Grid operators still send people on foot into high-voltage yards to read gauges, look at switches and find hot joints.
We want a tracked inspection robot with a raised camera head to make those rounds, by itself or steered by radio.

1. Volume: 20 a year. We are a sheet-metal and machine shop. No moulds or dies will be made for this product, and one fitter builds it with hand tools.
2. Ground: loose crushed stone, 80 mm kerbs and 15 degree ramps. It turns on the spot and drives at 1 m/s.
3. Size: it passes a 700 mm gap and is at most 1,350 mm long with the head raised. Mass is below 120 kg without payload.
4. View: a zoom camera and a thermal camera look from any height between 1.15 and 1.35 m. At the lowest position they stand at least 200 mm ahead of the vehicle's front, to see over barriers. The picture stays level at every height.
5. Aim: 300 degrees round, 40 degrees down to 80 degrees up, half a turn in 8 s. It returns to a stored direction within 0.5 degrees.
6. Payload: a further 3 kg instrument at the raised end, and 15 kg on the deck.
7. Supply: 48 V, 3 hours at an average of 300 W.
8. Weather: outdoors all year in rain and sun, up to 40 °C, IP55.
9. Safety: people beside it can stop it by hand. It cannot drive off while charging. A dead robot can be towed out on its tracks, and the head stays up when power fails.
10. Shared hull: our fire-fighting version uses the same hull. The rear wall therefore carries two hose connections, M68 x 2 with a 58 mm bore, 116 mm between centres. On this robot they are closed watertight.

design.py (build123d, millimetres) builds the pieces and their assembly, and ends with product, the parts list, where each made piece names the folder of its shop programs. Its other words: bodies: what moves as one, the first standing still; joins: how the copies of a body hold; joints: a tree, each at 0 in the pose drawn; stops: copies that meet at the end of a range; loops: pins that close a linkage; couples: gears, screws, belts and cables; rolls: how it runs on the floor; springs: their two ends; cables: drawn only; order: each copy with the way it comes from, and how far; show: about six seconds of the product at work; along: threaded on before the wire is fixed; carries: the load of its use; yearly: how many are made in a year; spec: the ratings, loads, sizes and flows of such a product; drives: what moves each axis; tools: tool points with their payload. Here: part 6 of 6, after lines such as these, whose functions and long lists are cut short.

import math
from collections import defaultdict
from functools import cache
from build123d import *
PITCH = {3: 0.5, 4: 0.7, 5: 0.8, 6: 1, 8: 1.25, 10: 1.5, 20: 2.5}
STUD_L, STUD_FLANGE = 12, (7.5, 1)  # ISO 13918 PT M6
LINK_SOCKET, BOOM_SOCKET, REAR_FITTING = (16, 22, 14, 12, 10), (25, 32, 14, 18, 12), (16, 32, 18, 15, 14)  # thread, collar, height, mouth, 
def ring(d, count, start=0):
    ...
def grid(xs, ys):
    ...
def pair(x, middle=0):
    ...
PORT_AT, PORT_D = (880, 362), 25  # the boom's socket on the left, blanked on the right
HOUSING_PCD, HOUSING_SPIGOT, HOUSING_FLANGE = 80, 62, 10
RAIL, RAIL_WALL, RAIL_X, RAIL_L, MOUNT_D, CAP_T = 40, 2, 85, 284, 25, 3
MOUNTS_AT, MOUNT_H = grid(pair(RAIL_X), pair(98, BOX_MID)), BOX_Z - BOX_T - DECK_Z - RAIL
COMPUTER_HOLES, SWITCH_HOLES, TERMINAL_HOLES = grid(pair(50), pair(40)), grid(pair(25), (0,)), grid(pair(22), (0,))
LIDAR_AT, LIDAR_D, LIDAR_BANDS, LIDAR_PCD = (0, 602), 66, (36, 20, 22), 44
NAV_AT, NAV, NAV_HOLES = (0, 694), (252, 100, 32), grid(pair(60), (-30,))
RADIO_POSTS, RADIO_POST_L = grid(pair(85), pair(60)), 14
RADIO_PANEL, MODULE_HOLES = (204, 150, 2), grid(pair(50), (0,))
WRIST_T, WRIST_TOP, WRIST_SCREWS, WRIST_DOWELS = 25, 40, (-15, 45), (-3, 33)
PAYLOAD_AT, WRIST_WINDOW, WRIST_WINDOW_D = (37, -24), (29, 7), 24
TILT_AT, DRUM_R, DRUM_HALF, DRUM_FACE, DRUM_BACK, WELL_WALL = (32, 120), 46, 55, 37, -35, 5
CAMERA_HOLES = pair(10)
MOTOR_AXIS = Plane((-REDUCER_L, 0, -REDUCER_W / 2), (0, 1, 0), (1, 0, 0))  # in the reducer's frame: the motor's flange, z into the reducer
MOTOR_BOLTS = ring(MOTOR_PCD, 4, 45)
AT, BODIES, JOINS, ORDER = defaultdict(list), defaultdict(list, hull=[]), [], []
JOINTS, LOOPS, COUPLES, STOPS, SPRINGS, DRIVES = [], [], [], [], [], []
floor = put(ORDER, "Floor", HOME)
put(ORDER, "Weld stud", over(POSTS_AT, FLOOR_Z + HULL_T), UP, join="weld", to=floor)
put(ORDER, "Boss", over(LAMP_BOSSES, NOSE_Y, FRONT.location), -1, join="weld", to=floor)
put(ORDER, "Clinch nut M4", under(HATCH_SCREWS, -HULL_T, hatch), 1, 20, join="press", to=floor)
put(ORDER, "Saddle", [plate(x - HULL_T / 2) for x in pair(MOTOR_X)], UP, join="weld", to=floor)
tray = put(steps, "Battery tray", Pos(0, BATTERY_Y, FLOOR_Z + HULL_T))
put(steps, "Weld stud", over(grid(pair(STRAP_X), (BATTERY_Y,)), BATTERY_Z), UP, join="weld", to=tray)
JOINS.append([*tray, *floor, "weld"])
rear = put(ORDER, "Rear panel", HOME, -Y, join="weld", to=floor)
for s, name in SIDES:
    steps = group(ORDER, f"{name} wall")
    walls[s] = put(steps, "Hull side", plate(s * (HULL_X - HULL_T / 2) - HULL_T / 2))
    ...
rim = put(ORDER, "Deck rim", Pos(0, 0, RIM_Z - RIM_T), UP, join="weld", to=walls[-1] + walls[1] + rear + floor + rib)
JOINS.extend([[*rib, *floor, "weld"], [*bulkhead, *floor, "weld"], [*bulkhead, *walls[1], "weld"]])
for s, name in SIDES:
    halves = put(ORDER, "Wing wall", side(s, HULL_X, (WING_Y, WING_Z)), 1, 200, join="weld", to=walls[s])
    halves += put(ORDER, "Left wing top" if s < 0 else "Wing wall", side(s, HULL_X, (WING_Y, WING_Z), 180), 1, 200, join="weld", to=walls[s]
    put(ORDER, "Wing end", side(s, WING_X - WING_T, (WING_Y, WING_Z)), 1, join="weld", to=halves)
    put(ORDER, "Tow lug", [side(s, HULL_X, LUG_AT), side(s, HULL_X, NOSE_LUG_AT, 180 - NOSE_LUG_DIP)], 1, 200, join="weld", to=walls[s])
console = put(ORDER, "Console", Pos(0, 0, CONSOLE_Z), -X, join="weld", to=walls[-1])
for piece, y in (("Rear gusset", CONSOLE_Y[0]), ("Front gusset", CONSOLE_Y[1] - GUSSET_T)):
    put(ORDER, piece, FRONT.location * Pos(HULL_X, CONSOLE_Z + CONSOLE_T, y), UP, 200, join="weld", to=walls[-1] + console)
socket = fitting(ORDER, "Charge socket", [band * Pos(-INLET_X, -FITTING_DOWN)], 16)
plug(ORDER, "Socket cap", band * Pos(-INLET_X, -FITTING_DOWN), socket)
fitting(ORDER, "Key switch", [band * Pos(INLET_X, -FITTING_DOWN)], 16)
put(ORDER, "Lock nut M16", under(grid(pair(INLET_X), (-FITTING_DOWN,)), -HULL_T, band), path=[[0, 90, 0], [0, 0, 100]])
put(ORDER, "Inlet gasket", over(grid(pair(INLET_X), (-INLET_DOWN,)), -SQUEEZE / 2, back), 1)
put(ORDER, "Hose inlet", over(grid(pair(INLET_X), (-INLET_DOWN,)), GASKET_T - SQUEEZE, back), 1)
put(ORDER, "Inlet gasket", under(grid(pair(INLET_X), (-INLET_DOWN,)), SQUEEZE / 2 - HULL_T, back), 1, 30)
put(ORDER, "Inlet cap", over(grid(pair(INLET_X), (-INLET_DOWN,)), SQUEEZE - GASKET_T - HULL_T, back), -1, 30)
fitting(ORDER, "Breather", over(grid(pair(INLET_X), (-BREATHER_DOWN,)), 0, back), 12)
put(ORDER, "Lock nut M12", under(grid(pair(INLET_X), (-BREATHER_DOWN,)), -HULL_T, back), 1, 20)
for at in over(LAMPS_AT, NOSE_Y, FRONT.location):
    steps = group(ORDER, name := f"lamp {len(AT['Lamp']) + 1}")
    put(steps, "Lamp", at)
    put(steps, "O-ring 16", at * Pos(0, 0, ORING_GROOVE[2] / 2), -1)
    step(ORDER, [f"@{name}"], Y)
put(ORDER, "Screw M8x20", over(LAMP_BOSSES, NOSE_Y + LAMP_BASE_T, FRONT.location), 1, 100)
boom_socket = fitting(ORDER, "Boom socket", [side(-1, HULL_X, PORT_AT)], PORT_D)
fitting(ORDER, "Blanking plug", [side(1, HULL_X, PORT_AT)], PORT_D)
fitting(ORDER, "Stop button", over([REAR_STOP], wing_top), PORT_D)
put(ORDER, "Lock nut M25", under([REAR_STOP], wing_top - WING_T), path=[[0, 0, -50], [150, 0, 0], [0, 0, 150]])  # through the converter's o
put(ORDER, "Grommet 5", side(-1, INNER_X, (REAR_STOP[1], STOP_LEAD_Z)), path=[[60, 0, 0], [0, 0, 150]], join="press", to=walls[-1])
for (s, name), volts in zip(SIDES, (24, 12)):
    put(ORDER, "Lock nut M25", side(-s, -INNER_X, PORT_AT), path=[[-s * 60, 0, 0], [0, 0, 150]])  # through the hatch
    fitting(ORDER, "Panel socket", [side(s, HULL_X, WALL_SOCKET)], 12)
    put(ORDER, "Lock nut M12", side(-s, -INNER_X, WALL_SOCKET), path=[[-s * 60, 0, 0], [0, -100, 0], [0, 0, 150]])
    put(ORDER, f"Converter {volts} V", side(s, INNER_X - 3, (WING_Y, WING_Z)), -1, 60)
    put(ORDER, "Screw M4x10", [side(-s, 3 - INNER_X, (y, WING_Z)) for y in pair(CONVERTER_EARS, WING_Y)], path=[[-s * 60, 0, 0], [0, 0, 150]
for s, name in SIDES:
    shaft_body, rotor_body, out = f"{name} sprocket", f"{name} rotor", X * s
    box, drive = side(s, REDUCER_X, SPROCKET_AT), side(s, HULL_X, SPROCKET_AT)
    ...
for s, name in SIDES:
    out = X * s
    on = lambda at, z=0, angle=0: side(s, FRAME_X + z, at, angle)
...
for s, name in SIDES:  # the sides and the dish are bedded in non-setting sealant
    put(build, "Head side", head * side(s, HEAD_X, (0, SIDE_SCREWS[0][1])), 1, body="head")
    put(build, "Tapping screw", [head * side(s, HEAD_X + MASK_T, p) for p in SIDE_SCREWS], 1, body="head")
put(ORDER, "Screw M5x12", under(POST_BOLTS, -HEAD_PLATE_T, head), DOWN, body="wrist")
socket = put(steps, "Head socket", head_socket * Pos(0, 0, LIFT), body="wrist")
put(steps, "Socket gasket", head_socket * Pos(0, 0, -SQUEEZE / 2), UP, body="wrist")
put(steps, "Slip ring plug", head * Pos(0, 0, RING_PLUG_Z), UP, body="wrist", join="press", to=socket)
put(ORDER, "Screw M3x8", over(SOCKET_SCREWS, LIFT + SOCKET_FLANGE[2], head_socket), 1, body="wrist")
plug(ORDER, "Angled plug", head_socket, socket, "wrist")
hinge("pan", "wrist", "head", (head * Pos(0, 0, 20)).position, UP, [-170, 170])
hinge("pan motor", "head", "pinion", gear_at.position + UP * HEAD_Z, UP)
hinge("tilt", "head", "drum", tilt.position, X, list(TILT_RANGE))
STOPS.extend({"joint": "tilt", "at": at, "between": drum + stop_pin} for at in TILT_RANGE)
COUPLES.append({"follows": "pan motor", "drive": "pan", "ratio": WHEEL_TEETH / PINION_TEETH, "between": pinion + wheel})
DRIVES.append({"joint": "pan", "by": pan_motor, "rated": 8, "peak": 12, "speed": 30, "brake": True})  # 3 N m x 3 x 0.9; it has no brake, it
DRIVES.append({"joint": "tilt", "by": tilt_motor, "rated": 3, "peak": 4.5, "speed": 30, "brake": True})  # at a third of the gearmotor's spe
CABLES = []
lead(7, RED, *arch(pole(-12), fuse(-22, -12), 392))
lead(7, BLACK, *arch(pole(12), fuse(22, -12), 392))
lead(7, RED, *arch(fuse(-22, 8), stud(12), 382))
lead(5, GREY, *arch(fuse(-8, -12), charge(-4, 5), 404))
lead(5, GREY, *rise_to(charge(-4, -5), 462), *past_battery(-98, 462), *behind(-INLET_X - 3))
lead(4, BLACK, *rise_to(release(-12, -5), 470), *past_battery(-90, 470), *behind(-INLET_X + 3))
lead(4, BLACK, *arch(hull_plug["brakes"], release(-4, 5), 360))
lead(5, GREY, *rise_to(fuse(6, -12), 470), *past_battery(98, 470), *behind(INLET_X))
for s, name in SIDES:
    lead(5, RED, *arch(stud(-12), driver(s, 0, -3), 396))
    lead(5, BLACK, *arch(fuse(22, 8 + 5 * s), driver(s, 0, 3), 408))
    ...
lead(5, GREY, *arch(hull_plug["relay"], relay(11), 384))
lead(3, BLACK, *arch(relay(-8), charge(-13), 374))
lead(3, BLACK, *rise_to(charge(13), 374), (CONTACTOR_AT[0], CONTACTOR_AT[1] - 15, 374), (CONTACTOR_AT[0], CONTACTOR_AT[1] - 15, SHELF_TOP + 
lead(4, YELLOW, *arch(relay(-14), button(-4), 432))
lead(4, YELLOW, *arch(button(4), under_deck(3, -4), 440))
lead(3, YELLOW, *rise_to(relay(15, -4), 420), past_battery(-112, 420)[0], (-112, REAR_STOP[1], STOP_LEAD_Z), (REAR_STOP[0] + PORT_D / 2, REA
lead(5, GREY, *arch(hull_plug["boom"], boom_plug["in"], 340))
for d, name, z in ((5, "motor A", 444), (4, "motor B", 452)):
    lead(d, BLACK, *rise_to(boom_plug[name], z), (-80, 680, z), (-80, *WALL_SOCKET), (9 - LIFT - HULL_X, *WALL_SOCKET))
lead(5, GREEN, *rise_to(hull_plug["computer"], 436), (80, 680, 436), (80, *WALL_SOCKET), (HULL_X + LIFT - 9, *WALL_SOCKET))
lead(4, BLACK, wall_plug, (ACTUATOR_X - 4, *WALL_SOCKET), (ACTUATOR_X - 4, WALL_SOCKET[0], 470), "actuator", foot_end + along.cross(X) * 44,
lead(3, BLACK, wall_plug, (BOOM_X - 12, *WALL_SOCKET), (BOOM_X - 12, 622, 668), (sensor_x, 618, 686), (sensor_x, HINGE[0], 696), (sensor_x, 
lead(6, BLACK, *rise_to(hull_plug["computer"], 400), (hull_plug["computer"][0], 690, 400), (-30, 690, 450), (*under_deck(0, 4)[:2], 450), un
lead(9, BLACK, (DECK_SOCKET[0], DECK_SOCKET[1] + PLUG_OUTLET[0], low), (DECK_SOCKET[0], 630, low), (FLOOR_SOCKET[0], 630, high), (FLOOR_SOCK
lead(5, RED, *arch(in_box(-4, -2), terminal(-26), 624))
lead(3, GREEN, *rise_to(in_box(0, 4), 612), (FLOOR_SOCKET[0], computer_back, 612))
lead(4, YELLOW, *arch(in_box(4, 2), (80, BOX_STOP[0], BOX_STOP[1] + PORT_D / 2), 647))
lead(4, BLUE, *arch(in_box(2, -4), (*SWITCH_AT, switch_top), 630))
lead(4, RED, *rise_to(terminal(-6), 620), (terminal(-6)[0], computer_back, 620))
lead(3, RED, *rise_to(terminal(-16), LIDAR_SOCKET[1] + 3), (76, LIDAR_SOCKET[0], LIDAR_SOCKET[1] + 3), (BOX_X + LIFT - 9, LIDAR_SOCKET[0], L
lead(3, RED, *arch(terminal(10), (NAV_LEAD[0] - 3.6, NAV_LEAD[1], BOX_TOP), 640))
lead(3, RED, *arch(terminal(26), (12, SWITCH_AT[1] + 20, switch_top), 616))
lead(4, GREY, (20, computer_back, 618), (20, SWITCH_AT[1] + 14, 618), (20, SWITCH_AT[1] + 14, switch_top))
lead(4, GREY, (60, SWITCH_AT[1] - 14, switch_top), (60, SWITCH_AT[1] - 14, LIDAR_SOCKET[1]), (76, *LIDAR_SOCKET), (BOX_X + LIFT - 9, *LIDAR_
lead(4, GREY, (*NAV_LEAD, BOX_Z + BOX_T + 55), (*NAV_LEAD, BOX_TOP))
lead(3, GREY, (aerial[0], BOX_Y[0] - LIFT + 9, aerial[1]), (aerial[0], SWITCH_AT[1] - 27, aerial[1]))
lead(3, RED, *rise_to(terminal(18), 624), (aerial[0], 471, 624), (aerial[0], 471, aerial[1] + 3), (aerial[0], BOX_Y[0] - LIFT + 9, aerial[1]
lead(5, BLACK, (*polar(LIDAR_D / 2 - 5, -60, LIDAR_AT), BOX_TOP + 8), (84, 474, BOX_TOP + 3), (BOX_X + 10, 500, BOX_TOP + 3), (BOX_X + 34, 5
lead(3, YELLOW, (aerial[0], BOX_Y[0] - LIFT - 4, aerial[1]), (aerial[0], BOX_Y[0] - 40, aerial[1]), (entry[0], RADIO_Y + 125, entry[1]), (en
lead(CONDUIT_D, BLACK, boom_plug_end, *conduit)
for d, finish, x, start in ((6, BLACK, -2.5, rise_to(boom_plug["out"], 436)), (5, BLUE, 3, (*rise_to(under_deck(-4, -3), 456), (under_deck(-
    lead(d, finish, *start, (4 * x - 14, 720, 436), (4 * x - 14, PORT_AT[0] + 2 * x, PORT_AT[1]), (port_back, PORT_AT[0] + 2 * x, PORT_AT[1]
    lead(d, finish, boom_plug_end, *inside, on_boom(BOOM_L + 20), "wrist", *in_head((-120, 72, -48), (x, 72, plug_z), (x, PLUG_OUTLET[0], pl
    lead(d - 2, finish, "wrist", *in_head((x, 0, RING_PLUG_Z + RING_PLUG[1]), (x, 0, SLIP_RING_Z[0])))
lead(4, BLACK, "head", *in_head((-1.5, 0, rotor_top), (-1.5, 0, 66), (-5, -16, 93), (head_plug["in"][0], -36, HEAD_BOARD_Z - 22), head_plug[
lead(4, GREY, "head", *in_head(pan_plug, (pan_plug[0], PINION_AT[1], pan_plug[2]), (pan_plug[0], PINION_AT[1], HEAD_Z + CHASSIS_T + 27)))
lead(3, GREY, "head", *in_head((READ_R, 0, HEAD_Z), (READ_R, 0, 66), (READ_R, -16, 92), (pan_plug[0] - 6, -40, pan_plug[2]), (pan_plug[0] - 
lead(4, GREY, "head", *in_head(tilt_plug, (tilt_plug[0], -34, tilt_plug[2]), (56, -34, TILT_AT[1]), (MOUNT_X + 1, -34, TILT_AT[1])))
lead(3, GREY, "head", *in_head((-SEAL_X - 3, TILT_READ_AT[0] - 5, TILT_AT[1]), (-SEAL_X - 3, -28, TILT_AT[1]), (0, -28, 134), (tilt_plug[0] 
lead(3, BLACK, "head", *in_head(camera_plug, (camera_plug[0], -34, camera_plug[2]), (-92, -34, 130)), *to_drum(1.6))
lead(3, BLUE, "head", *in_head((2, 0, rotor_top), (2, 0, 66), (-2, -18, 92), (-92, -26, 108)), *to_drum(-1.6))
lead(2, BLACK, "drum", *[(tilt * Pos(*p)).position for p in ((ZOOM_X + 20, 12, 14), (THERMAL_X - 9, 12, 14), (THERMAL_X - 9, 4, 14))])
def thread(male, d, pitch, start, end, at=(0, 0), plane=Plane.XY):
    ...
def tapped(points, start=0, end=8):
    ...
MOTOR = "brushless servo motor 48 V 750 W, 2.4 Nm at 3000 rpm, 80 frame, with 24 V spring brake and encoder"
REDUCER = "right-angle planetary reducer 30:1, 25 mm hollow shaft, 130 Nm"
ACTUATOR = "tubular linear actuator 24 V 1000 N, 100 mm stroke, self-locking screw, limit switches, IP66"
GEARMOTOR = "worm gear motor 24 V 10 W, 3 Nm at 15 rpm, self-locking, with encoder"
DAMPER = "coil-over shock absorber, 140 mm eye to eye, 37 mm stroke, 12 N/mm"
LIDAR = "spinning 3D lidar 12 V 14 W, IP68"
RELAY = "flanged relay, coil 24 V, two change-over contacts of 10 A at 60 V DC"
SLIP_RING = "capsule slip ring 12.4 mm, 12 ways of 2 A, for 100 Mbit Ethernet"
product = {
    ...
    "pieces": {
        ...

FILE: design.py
        "Tension lug": dict(folder="tension_lug", material="structural steel S355", finish="#8b8f97 paint"),
        "Frame rib": dict(folder="frame_rib", material="structural steel S355", finish="#8b8f97 paint"),
        "Slide plate": dict(folder="slide_plate", material="stainless steel 304", finish="stainless steel"),
        "Pivot pin": dict(folder="pivot_pin", material="stainless steel 304", finish="stainless steel"),
        "Damper pin": dict(folder="damper_pin", material="stainless steel 304", finish="stainless steel"),
        "Roller axle": dict(folder="roller_axle", material="stainless steel 304", finish="stainless steel"),
        "Plate spacer": dict(folder="plate_spacer", material="stainless steel 304", finish="stainless steel"),
        "Wheel axle": dict(folder="wheel_axle", material="stainless steel 304", finish="stainless steel"),
        "Idler axle": dict(folder="idler_axle", material="stainless steel 304", finish="stainless steel"),
        "Swing arm": dict(folder="swing_arm", material="aluminium 6061-T6", finish="aluminium"),
        "Road wheel": dict(folder="road_wheel", material="aluminium 6061-T6", finish="aluminium"),
        "Idler": dict(folder="idler", material="aluminium 6061-T6", finish="aluminium"),
        "Bearing housing": dict(folder="bearing_housing", material="aluminium 6061-T6", finish="aluminium"),
        "Drive shaft": dict(folder="drive_shaft", material="alloy steel 42CrMo4", finish="blackened steel"),
        "Sprocket hub": dict(folder="sprocket_hub", material="stainless steel 304", finish="stainless steel"),
        "Hub cap": dict(folder="hub_cap", material="aluminium 6061-T6", finish="aluminium"),
        "Sprocket half": dict(folder="sprocket_half", material="acetal (POM)", finish="black plastic"),
        "Sprocket sleeve": dict(folder="sprocket_sleeve", material="aluminium 6061-T6", finish="aluminium"),
        "Pedestal foot": dict(folder="pedestal_foot", material="aluminium 5052-H32", finish="aluminium"),
        "Outer cheek": dict(folder="outer_cheek", material="aluminium 5052-H32", finish="aluminium"),
        "Inner cheek": dict(folder="inner_cheek", material="aluminium 5052-H32", finish="aluminium"),
        "Rear web": dict(folder="rear_web", material="aluminium 5052-H32", finish="aluminium"),
        "Front web": dict(folder="front_web", material="aluminium 5052-H32", finish="aluminium"),
        "Actuator lug": dict(folder="actuator_lug", material="aluminium 5052-H32", finish="aluminium"),
        "Boom": dict(folder="boom", material="aluminium 6063-T6", finish="aluminium"),
        "Lever": dict(folder="lever", material="aluminium 6061-T6", finish="aluminium"),
        "Lever spacer": dict(folder="lever_spacer", material="aluminium 5052-H32", finish="aluminium"),
        "Level link": dict(folder="level_link", material="aluminium 5052-H32", finish="aluminium"),
        "Wrist": dict(folder="wrist", material="aluminium 6061-T6", finish="aluminium"),
        "Head plate": dict(folder="head_plate", material="aluminium 5052-H32", finish="aluminium"),
        "Hinge pin": dict(folder="hinge_pin", material="stainless steel 304", finish="stainless steel"),
        "Wrist pin": dict(folder="wrist_pin", material="stainless steel 304", finish="stainless steel"),
        "Foot pin": dict(folder="foot_pin", material="stainless steel 304", finish="stainless steel"),
        "Crank pin": dict(folder="crank_pin", material="stainless steel 304", finish="stainless steel"),
        "Pan post": dict(folder="pan_post", material="aluminium 6061-T6", finish="aluminium"),
        "Pan spacer": dict(folder="pan_spacer", material="aluminium 6061-T6", finish="aluminium"),
        "Neck": dict(folder="neck", material="aluminium 6061-T6", finish="black paint"),
        "Pan wheel": dict(folder="pan_wheel", material="aluminium 6061-T6", finish="aluminium"),
        "Pan pinion": dict(folder="pan_pinion", material="brass C360", finish="brass"),
        "Head dish": dict(folder="head_dish", material="PA12", finish="#1c5c34 paint"),
        "Head chassis": dict(folder="head_chassis", material="aluminium 5052-H32", finish="aluminium"),
        "Head core": dict(folder="head_core", material="PA12", finish="#26282e plastic"),
        "Rear mask": dict(folder="rear_mask", material="acrylic", finish="white plastic"),
        "Front mask": dict(folder="front_mask", material="acrylic", finish="white plastic"),
        "Head roof": dict(folder="head_roof", material="acrylic", finish="white plastic"),
        "Head side": dict(folder="head_side", material="acrylic", finish="white plastic"),
        "Camera drum": dict(folder="camera_drum", material="aluminium 6061-T6", finish="white paint"),
        "Drum face": dict(folder="drum_face", material="aluminium 5052-H32", finish="aluminium"),
        "Face gasket": dict(folder="face_gasket", material="foam", finish="black foam"),
        "Trunnion": dict(folder="trunnion", material="stainless steel 304", finish="stainless steel"),
        "Tilt hub": dict(folder="tilt_hub", material="stainless steel 304", finish="stainless steel"),
        "Computer box": dict(folder="computer_box", material="aluminium 5052-H32", finish="aluminium"),
        "Box tray": dict(folder="box_tray", material="aluminium 5052-H32", finish="aluminium"),
        "Box rim": dict(folder="box_rim", material="aluminium 5052-H32", finish="aluminium"),
        "Box gasket": dict(folder="box_gasket", material="foam", finish="black foam"),
        "Box filter": dict(folder="box_filter", material="foam", finish="black foam"),
        "Box lid": dict(folder="box_lid", material="aluminium 5052-H32", finish="aluminium"),
        "Camera shade": dict(folder="camera_shade", material="aluminium 5052-H32", finish="aluminium"),
        "Deck rail": dict(folder="deck_rail", material="aluminium 6063-T6", finish="black paint"),
        "Radio base": dict(folder="radio_base", material="aluminium 5052-H32", finish="aluminium"),
        "Radio cover": dict(folder="radio_cover", material="PA12", finish="white plastic"),

        "Radio panel": dict(folder="radio_panel", material="acrylic", finish="#2f5d55 plastic"),
        "Screw M3x6": dict(bought="ISO4762 M3x6", finish="stainless steel"),
        "Screw M3x8": dict(bought="ISO4762 M3x8", finish="stainless steel"),
        "Screw M3x12": dict(bought="ISO4762 M3x12", finish="stainless steel"),
        "Screw M3x30": dict(bought="ISO4762 M3x30", finish="stainless steel"),
        "Screw M4x8": dict(bought="ISO4762 M4x8", finish="stainless steel"),
        "Screw M4x10": dict(bought="ISO4762 M4x10", finish="stainless steel"),
        "Screw M4x16": dict(bought="ISO4762 M4x16", finish="stainless steel"),
        "Screw M5x12": dict(bought="ISO4762 M5x12", finish="stainless steel"),
        "Screw M6x12": dict(bought="ISO4762 M6x12", finish="stainless steel"),
        "Screw M6x16": dict(bought="ISO4762 M6x16", finish="stainless steel"),
        "Screw M6x20": dict(bought="ISO4762 M6x20", finish="stainless steel"),
        "Screw M6x50": dict(bought="ISO4762 M6x50", finish="stainless steel"),
        "Screw M8x16": dict(bought="ISO4762 M8x16", finish="stainless steel"),
        "Screw M8x20": dict(bought="ISO4762 M8x20", finish="stainless steel"),
        "Screw M8x30": dict(bought="ISO4762 M8x30", finish="stainless steel"),
        "Screw M8x55": dict(bought="ISO4762 M8x55", finish="stainless steel"),
        "Screw M8x65": dict(bought="ISO4762 M8x65", finish="stainless steel"),
        "Screw M10x30": dict(bought="ISO4762 M10x30", finish="stainless steel"),
        "Screw M10x80": dict(bought="ISO4017 M10x80", finish="stainless steel"),
        "Button screw M3x5": dict(bought="ISO7380 M3x5", finish="stainless steel"),
        "Button screw M3x8": dict(bought="ISO7380 M3x8", finish="stainless steel"),
        "Button screw M4x8": dict(bought="ISO7380 M4x8", finish="stainless steel"),
        "Button screw M4x10": dict(bought="ISO7380 M4x10", finish="stainless steel"),
        "Button screw M5x12": dict(bought="ISO7380 M5x12", finish="stainless steel"),
        "Button screw M6x8": dict(bought="ISO7380 M6x8", finish="stainless steel"),
        "Button screw M6x10": dict(bought="ISO7380 M6x10", finish="stainless steel"),
        "Button screw M6x12": dict(bought="ISO7380 M6x12", finish="stainless steel"),
        "Button screw M6x16": dict(bought="ISO7380 M6x16", finish="stainless steel"),
        "Button screw M8x12": dict(bought="ISO7380 M8x12", finish="stainless steel"),
        "Tapping screw": dict(bought="TAPPING 2.9x9.5"),
        "Set screw M4x5": dict(bought="ISO4026 M4x5"),
        "Set screw M5x10": dict(bought="ISO4026 M5x10"),
        "Set screw M5x20": dict(bought="ISO4026 M5x20", finish="stainless steel"),
        "Shoulder screw": dict(bought="shoulder screw ISO 7379 10 x 10, M8, A2", material="stainless steel 304", threads=[thread(True, 8, 1.25, 0, -13)]),
        "Dowel 3x10": dict(bought="ISO2338 3x10", finish="stainless steel"),
        "Dowel 4x12": dict(bought="ISO2338 4x12", finish="stainless steel"),
        "Dowel 6x16": dict(bought="ISO2338 6x16", finish="stainless steel"),
        "Nut M6": dict(bought="ISO7040 M6"),
        "Nut M8": dict(bought="ISO7040 M8"),
        "Nut M20": dict(bought="ISO4032 M20", finish="stainless steel"),
        "Thin nut M8": dict(bought="ISO4035 M8", finish="stainless steel"),
        "Lock nut M12": dict(bought="lock nut M12 x 1.5, nickel-plated brass", material="brass C360", finish="nickel", threads=[thread(False, 12, 1.5, 0, 3.5)]),
        "Lock nut M16": dict(bought="lock nut M16 x 1.5, nickel-plated brass", material="brass C360", finish="nickel", threads=[thread(False, 16, 1.5, 0, 3.5)]),
        "Lock nut M25": dict(bought="lock nut M25 x 1.5, nickel-plated brass", material="brass C360", finish="nickel", threads=[thread(False, 25, 1.5, 0, 3.5)]),
        "Washer M8": dict(bought="ISO7089 M8"),
        "Large washer M8": dict(bought="large washer ISO 7093 M8, A2", material="stainless steel 304"),
        "Washer M20": dict(bought="ISO7089 M20"),
        "Shim": dict(bought="shim washer DIN 988 3 x 6 x 0.5, A2", material="stainless steel 304"),
        "Clinch nut M4": dict(bought="CLINCH M4"),
        "Clinch nut M6": dict(bought="CLINCH M6"),
        "Bonded seal M3": dict(bought="bonded seal washer M3, stainless with NBR lip", material="stainless steel 304", finish="stainless steel"),
        "Bonded seal M4": dict(bought="bonded seal washer M4, stainless with NBR lip", material="stainless steel 304", finish="stainless steel"),
        "Bonded seal M5": dict(bought="bonded seal washer M5, stainless with NBR lip", material="stainless steel 304", finish="stainless steel"),
        "Bonded seal M6": dict(bought="bonded seal washer M6, stainless with NBR lip", material="stainless steel 304", finish="stainless steel"),
        "Bonded seal M8": dict(bought="bonded seal washer M8, stainless with NBR lip", material="stainless steel 304", finish="stainless steel"),
        "Bonded seal M10": dict(bought="bonded seal washer M10, stainless with NBR lip", material="stainless steel 304", finish="stainless steel"),
        "Limiter": dict(bought="spacer washer 8 x 5.3 x 2, stainless", material="stainless steel 304"),
        "Standoff M3x10": dict(bought="STANDOFF M3x10"),
        "Blind standoff": dict(bought="blind self-clinching standoff M4 x 14, stainless", material="stainless steel 304", threads=[thread(False, 4, 0.7, RADIO_POST_L, RADIO_POST_L - 8)]),
        "Weld stud": dict(bought="weld stud ISO 13918 PT M6 x 12, aluminium", material="aluminium 5052-H32", finish="aluminium", threads=[thread(True, 6, 1, STUD_FLANGE[1], STUD_L)]),
        "Insert M3": dict(bought="INSERT M3x4"),
        "E-clip 8": dict(bought="DIN6799 8", finish="stainless steel"),
        "E-clip 12": dict(bought="DIN6799 12", finish="stainless steel"),
        "Circlip 20": dict(bought="circlip DIN 471 20 x 1.2", material="stainless spring steel 301", flexible=True),
        "Circlip 25": dict(bought="circlip DIN 471 25 x 1.2", material="stainless spring steel 301", flexible=True),
        "Bearing 6202 inner ring": dict(bought="BEARING 6202"),
        "Bearing 6202 outer ring": dict(bought="BEARING 6202"),
        "Bearing 6204 inner ring": dict(bought="BEARING 6204"),
        "Bearing 6204 outer ring": dict(bought="BEARING 6204"),
        "Bearing 6205 inner ring": dict(bought="BEARING 6205"),
        "Bearing 6205 outer ring": dict(bought="BEARING 6205"),
        "Bearing 6805 inner ring": dict(bought="BEARING 6805"),
        "Bearing 6805 outer ring": dict(bought="BEARING 6805"),
        "Long bush": dict(bought="flanged polymer plain bush 16 x 18 x 12", material="acetal (POM)", finish="dark grey plastic"),
        "Short bush": dict(bought="flanged polymer plain bush 16 x 18 x 6", material="acetal (POM)", finish="dark grey plastic"),
        "Pivot bush": dict(bought="flanged polymer plain bush 18 x 20 x 12", material="acetal (POM)", finish="dark grey plastic"),
        "Link bush": dict(bought="flanged polymer plain bush 10 x 12 x 9", material="acetal (POM)", finish="dark grey plastic"),
        "Thrust washer": dict(bought="polymer thrust washer 16 x 30 x 1.5", material="acetal (POM)", finish="dark grey plastic"),
        "Grommet 10": dict(bought="push-in cable grommet sleeve for a 10 mm hole", material="TPE", finish="black rubber"),
        "Rotor grommet": dict(bought="push-in grommet for a 14 mm hole", material="TPE", finish="black rubber"),
        "Grommet 5": dict(bought="push-in cable grommet for a 5 mm hole", material="TPE", finish="black rubber"),
        "Slip ring stator": dict(bought=SLIP_RING, material="PBT-GF30", finish="black plastic", grams=6),
        "Slip ring rotor": dict(bought=SLIP_RING, material="PBT-GF30", finish="black plastic", grams=4),
        "Slip ring plug": dict(bought="keyed latching micro plug, 12 ways of 2 A", material="PBT-GF30", finish="white plastic", grams=2),
        "Boom cap": dict(bought="push-in end cap for 50 x 50 slotted profile", material="PA6", finish="light grey plastic"),
        "Rail cap": dict(bought="push-in tube plug 40 x 40 with an M8 thread", material="PA6", finish="black plastic", threads=[thread(False, 8, PITCH[8], CAP_T, -12)]),
        "Rail sleeve": dict(bought="spacer sleeve 12 x 6.6 x 38, aluminium", material="aluminium 6061-T6", finish="aluminium"),
        "Sealing washer M12": dict(bought="flat sealing washer M12, NBR", material="rubber NBR", finish="black rubber"),
        "Sealing washer M16": dict(bought="flat sealing washer M16, NBR", material="rubber NBR", finish="black rubber"),
        "Sealing washer M25": dict(bought="flat sealing washer M25, NBR", material="rubber NBR", finish="black rubber"),
        "Shaft seal": dict(bought="double-lip shaft seal 38 x 52 x 7, NBR", material="rubber NBR", finish="black rubber"),
        "Lip seal 28": dict(bought="lip seal 28 x 37 x 4, NBR", material="rubber NBR", finish="black rubber"),
        "Lip seal 16": dict(bought="lip seal 16 x 24 x 4, NBR", material="rubber NBR", finish="black rubber"),
        "O-ring 94": dict(bought="ORING 94x2"),
        "O-ring 36": dict(bought="ORING 36x2"),
        "O-ring 16": dict(bought="ORING 16x2"),
        "Key": dict(bought="parallel key DIN 6885 A 8 x 7 x 40", material="steel C45"),
        "Blanking plug": dict(bought="blanking plug M25 x 1.5, IP68", material="PA6", finish="black plastic", threads=[thread(True, PORT_D, 1.5, 0, -10)]),
        "Slot nut": dict(bought="T-slot nut M6 for slot 8", material="stainless steel 304", threads=[thread(False, 6, 1, 1.5, -5)]),
        "Conduit clip": dict(bought="P-clip 25 mm, stainless", material="stainless steel 304", finish="stainless steel"),
        "Conduit guide": dict(bought="P-clip 32 mm, stainless", material="stainless steel 304", finish="stainless steel"),
        "Rubber mount": dict(bought="rubber mount 25 x 30, M6 female both ends", material="rubber NR", finish="black rubber", grams=30, threads=[thread(False, 6, 1, 0, 10), thread(False, 6, 1, MOUNT_H, MOUNT_H - 10)]),
        "Bumper": dict(bought="rubber bumper 15 x 8 with an M6 stud", material="rubber NR", finish="black rubber", grams=6, threads=[thread(True, 6, 1, 0, -12)]),  # its stud is steel
        "Track": dict(bought="endless rubber track belt 145 x 50 x 50, steel cords, drive lugs", material="rubber NR", finish="#1d1d20 rubber", grams=6770),
        "Damper body": dict(bought=DAMPER, material="aluminium 6061-T6", finish="black paint", grams=55),
        "Damper rod": dict(bought=DAMPER, material="stainless steel 304", finish="chrome", grams=35),
        "Damper spring": dict(bought=DAMPER, material="spring steel", finish="dark grey paint", grams=60),
        "Reducer case": dict(bought=REDUCER, material="aluminium A380", finish="aluminium", grams=1900, threads=[*[thread(False, 8, 1.25, 0, -16, p) for p in ring(HOUSING_PCD, 6)], *[thread(False, 6, 1, 0, 16, p, MOTOR_AXIS) for p in MOTOR_BOLTS]]),
        "Reducer output": dict(bought=REDUCER, material="case-hardening steel 16MnCr5", finish="steel", grams=650),
        "Reducer input": dict(bought=REDUCER, material="case-hardening steel 16MnCr5", finish="steel", grams=550),
        "Motor stator": dict(bought=MOTOR, material="aluminium 6063-T6", finish="black paint", grams=1650),
        "Motor rotor": dict(bought=MOTOR, material="steel C45", finish="steel", grams=800),
        "Motor brake": dict(bought=MOTOR, material="mild steel S235", finish="zinc steel", grams=550),
        "Motor encoder": dict(bought=MOTOR, material="PA6-GF30", finish="#a02020 plastic", grams=90),
        "Actuator case": dict(bought=ACTUATOR, material="aluminium 6063-T6", finish="aluminium", grams=850),
        "Actuator rod": dict(bought=ACTUATOR, material="stainless steel 304", finish="stainless steel", grams=200),
        "Angle sensor": dict(bought="magnetic absolute angle sensor 3.3 V, IP67", material="PBT-GF30", finish="dark grey plastic", grams=25),
        "Sensor magnet": dict(bought="diametric sensor magnet 6 x 2.5", material="mild steel S235", finish="nickel"),
        "Encoder ring": dict(bought="magnetic ring 35 x 47 x 2 of an absolute off-axis encoder, 17 bit", material="stainless steel 304", finish="dark grey paint", grams=12),
        "Read head": dict(bought="read head of an absolute off-axis encoder, 3.3 V, PWM output", material="PBT-GF30", finish="black plastic", grams=3),
        "Gearmotor case": dict(bought=GEARMOTOR, material="zinc", finish="zinc steel", grams=300),
        "Gearmotor shaft": dict(bought=GEARMOTOR, material="steel C45", finish="steel", grams=45),
        "Zoom camera": dict(bought="10x zoom block IP camera 12 V 4 W, with a video input for the thermal core", material="aluminium 6061-T6", finish="black paint", grams=130, threads=[thread(False, 3, 0.5, 0, 8, (0, v)) for v in CAMERA_HOLES]),
        "Thermal camera": dict(bought="radiometric thermal camera 640 x 512, 12 V 2 W", material="aluminium 6061-T6", finish="black paint", grams=75, threads=[thread(False, 3, 0.5, 0, 8, (0, v)) for v in CAMERA_HOLES]),
        "Camera window": dict(bought="coated glass window 32 x 2", material="glass", finish="clear"),
        "Germanium window": dict(bought="germanium window 26 x 2", material="glass", finish="#3a3540 plastic", grams=6),
        "Desiccant": dict(bought="self-adhesive desiccant pack, 3 g of silica gel", material="fabric", finish="white plastic", grams=4),
        "Head vent": dict(bought="self-adhesive membrane breather vent 14 x 8 on a PET backing, 1 l/min at 70 mbar, IP67", material="PET", finish="white plastic"),
        "Battery": dict(bought="LiFePO4 battery pack 48 V 25 Ah, 160 x 230 x 210, with BMS protection, thermistor and two carrying handles", material="ABS V0", finish="#24468c plastic", grams=10800),
        "Servo driver": dict(bought="servo motor driver 48 V, 20 A rated, 50 A peak, CAN, STO", material="aluminium 6063-T6", finish="black paint", grams=380),
        "Contactor": dict(bought="sealed DC contactor 48 V 100 A, coil 24 V", material="PBT-GF30 V0", finish="black plastic", grams=200),
        "Fuse block": dict(bought="covered fuse block 58 V with negative bus, fuses of 50 A, 10 A and 10 A", material="PBT-GF30 V0", finish="#b02820 plastic", grams=120),
        "Safety relay": dict(bought="two-channel safety relay 24 V, three contacts of 6 A", material="PA6 V0", finish="yellow plastic", grams=180),
        "Charge relay": dict(bought=RELAY, material="PBT-GF30 V0", finish="black plastic", grams=45),
        "Release relay": dict(bought=RELAY, material="PBT-GF30 V0", finish="black plastic", grams=45),
        "Converter 24 V": dict(bought="isolated DC/DC converter 48 V to 24 V 240 W", material="aluminium A380", finish="aluminium", grams=350),

        "Converter 12 V": dict(bought="isolated DC/DC converter 48 V to 12 V 120 W", material="aluminium A380", finish="aluminium", grams=350),
        "Computer": dict(bought="fanless embedded AI computer 12 V 25 W with CAN and inertial unit, IP67", material="aluminium 6063-T6", finish="black paint", grams=750, threads=tapped(COMPUTER_HOLES)),
        "Ethernet switch": dict(bought="Ethernet switch, 5 ports, 12 V 3 W, IP67", material="steel DC01", finish="#24468c paint", grams=140, threads=tapped(SWITCH_HOLES)),
        "Terminal block": dict(bought="sealed distribution block 12 V 10 A, five fused outlets, IP67", material="PBT-GF30 V0", finish="black plastic", grams=55, threads=tapped(TERMINAL_HOLES)),
        "Radio module": dict(bought="radio modem and GNSS receiver with antennas, 12 V 6 W, IP67", material="aluminium 6063-T6", finish="aluminium", grams=260, threads=tapped(MODULE_HOLES)),
        "Navigation camera": dict(bought="stereo navigation camera 12 V 4 W, IP66, with a sealed foot", material="aluminium 6063-T6", finish="#1b1d24 paint", grams=480, threads=[*tapped(NAV_HOLES, 0, 9), *tapped(grid(pair(90), (0,)), NAV[2], NAV[2] - 9)]),
        "Lidar base": dict(bought=LIDAR, material="aluminium 6061-T6", finish="aluminium", grams=190, threads=tapped(ring(LIDAR_PCD, 4, 45), 0, 9)),
        "Lidar window": dict(bought=LIDAR, material="PC", finish="black plastic", grams=130),
        "Lidar cap": dict(bought=LIDAR, material="aluminium 6061-T6", finish="aluminium", grams=80),
        "Charge socket": dict(bought="keyed charge socket M16, two ways of 58 V 10 A and four of 2 A, IP67", material="stainless steel 304", finish="stainless steel", grams=45, threads=[thread(True, 16, 1.5, 0, -14)]),
        "Socket cap": dict(bought="push-in sealing cap for a 15 mm socket, IP67", material="rubber EPDM", finish="black rubber"),
        "Key switch": dict(bought="key switch M16, 58 V 10 A, IP67", material="stainless steel 304", finish="stainless steel", grams=45, threads=[thread(True, 16, 1.5, 0, -14)]),
        "Breather": dict(bought="membrane breather vent M12, IP67", material="stainless steel 304", finish="stainless steel", grams=15, threads=[thread(True, 12, 1.5, 0, -10)]),
        "Panel socket": dict(bought="panel socket M12, IP67", material="stainless steel 304", finish="stainless steel", grams=12, threads=[thread(True, 12, 1.5, 0, -9)]),
        "Link socket": dict(bought="keyed push-pull panel socket M16, 14 ways of 3 A, shielded, IP67", material="brass C360", finish="nickel", grams=22, threads=[thread(True, 16, 1.5, 0, -LINK_SOCKET[4])]),
        "Head socket": dict(bought="keyed push-pull socket, square flange of shell size 14, 14 ways of 3 A, shielded, IP67", material="brass C360", finish="nickel", grams=25),
        "Socket gasket": dict(bought="flange gasket of shell size 14, NBR", material="rubber NBR", finish="black rubber"),
        "Angled plug": dict(bought="keyed angled push-pull plug, 14 ways of 3 A, shielded, IP67", material="brass C360", finish="black paint", grams=35),
        "Boom socket": dict(bought="keyed push-pull panel socket M25, 14 ways of 5 A, shielded, IP67", material="brass C360", finish="nickel", grams=45, threads=[thread(True, PORT_D, 1.5, 0, -BOOM_SOCKET[4])]),
        "Boom plug": dict(bought="keyed push-pull plug for 25 mm corrugated conduit, 14 ways of 5 A, shielded, IP67", material="brass C360", finish="black paint", grams=65),
        "Stop button": dict(bought="emergency stop button, two channels, 25 mm mount, IP66", material="PA6 V0", finish="red plastic", grams=60, threads=[thread(True, PORT_D, 1.5, 0, -12)]),
        "Lamp": dict(bought="LED work lamp 24 V 12 W on a flange foot, IP67", material="aluminium A380", finish="light grey paint", grams=290),
    },
    "bodies": dict(BODIES),
    "joins": JOINS,
    "joints": JOINTS,
    "stops": STOPS,
    "loops": LOOPS,
    "couples": COUPLES,
    "rolls": {"along": [0, 1, 0], "wheels": []},  # no wheel meets the ground: it rolls on its tracks, 600 mm to a turn of the sprockets
    "springs": SPRINGS,
    "drives": DRIVES,
    "tools": [{"on": "Wrist-1", "at": list(tip + Vector(WRIST_T, *PAYLOAD_AT)), "payload_kg": 3},
              {"on": "Drum face-1", "at": list((tilt * Pos(0, DRUM_FACE, 0)).position), "payload_kg": 0}],  # the payload's seat, and the cameras' window
    "cables": CABLES,
    "order": ORDER,
    "show": [
        {"move": {"boom": -28, "roll": 600, "left track": 360, "right track": 360}, "seconds": 1.8},
        {"move": {"boom": 36}, "seconds": 1.5},
        {"move": {"pan": -120, "tilt": 50}, "seconds": 1.2},
        {"move": {"pan": 120, "tilt": -25}, "seconds": 1.6},
        {"move": {"boom": 0, "pan": 0, "tilt": 0, "roll": 0, "left track": 0, "right track": 0}, "seconds": 1.5},
    ],
    "carries": [{"on": ["Rear cover-1"], "newtons": 150}],
    # hull and head are sealed; the computer box breathes through its louvres and filter mats, and every unit in it is sealed by itself
    "spec": {"grams": 106000, "volts": 48, "watts": 300, "ip": 55, "run_hours": 3},
}
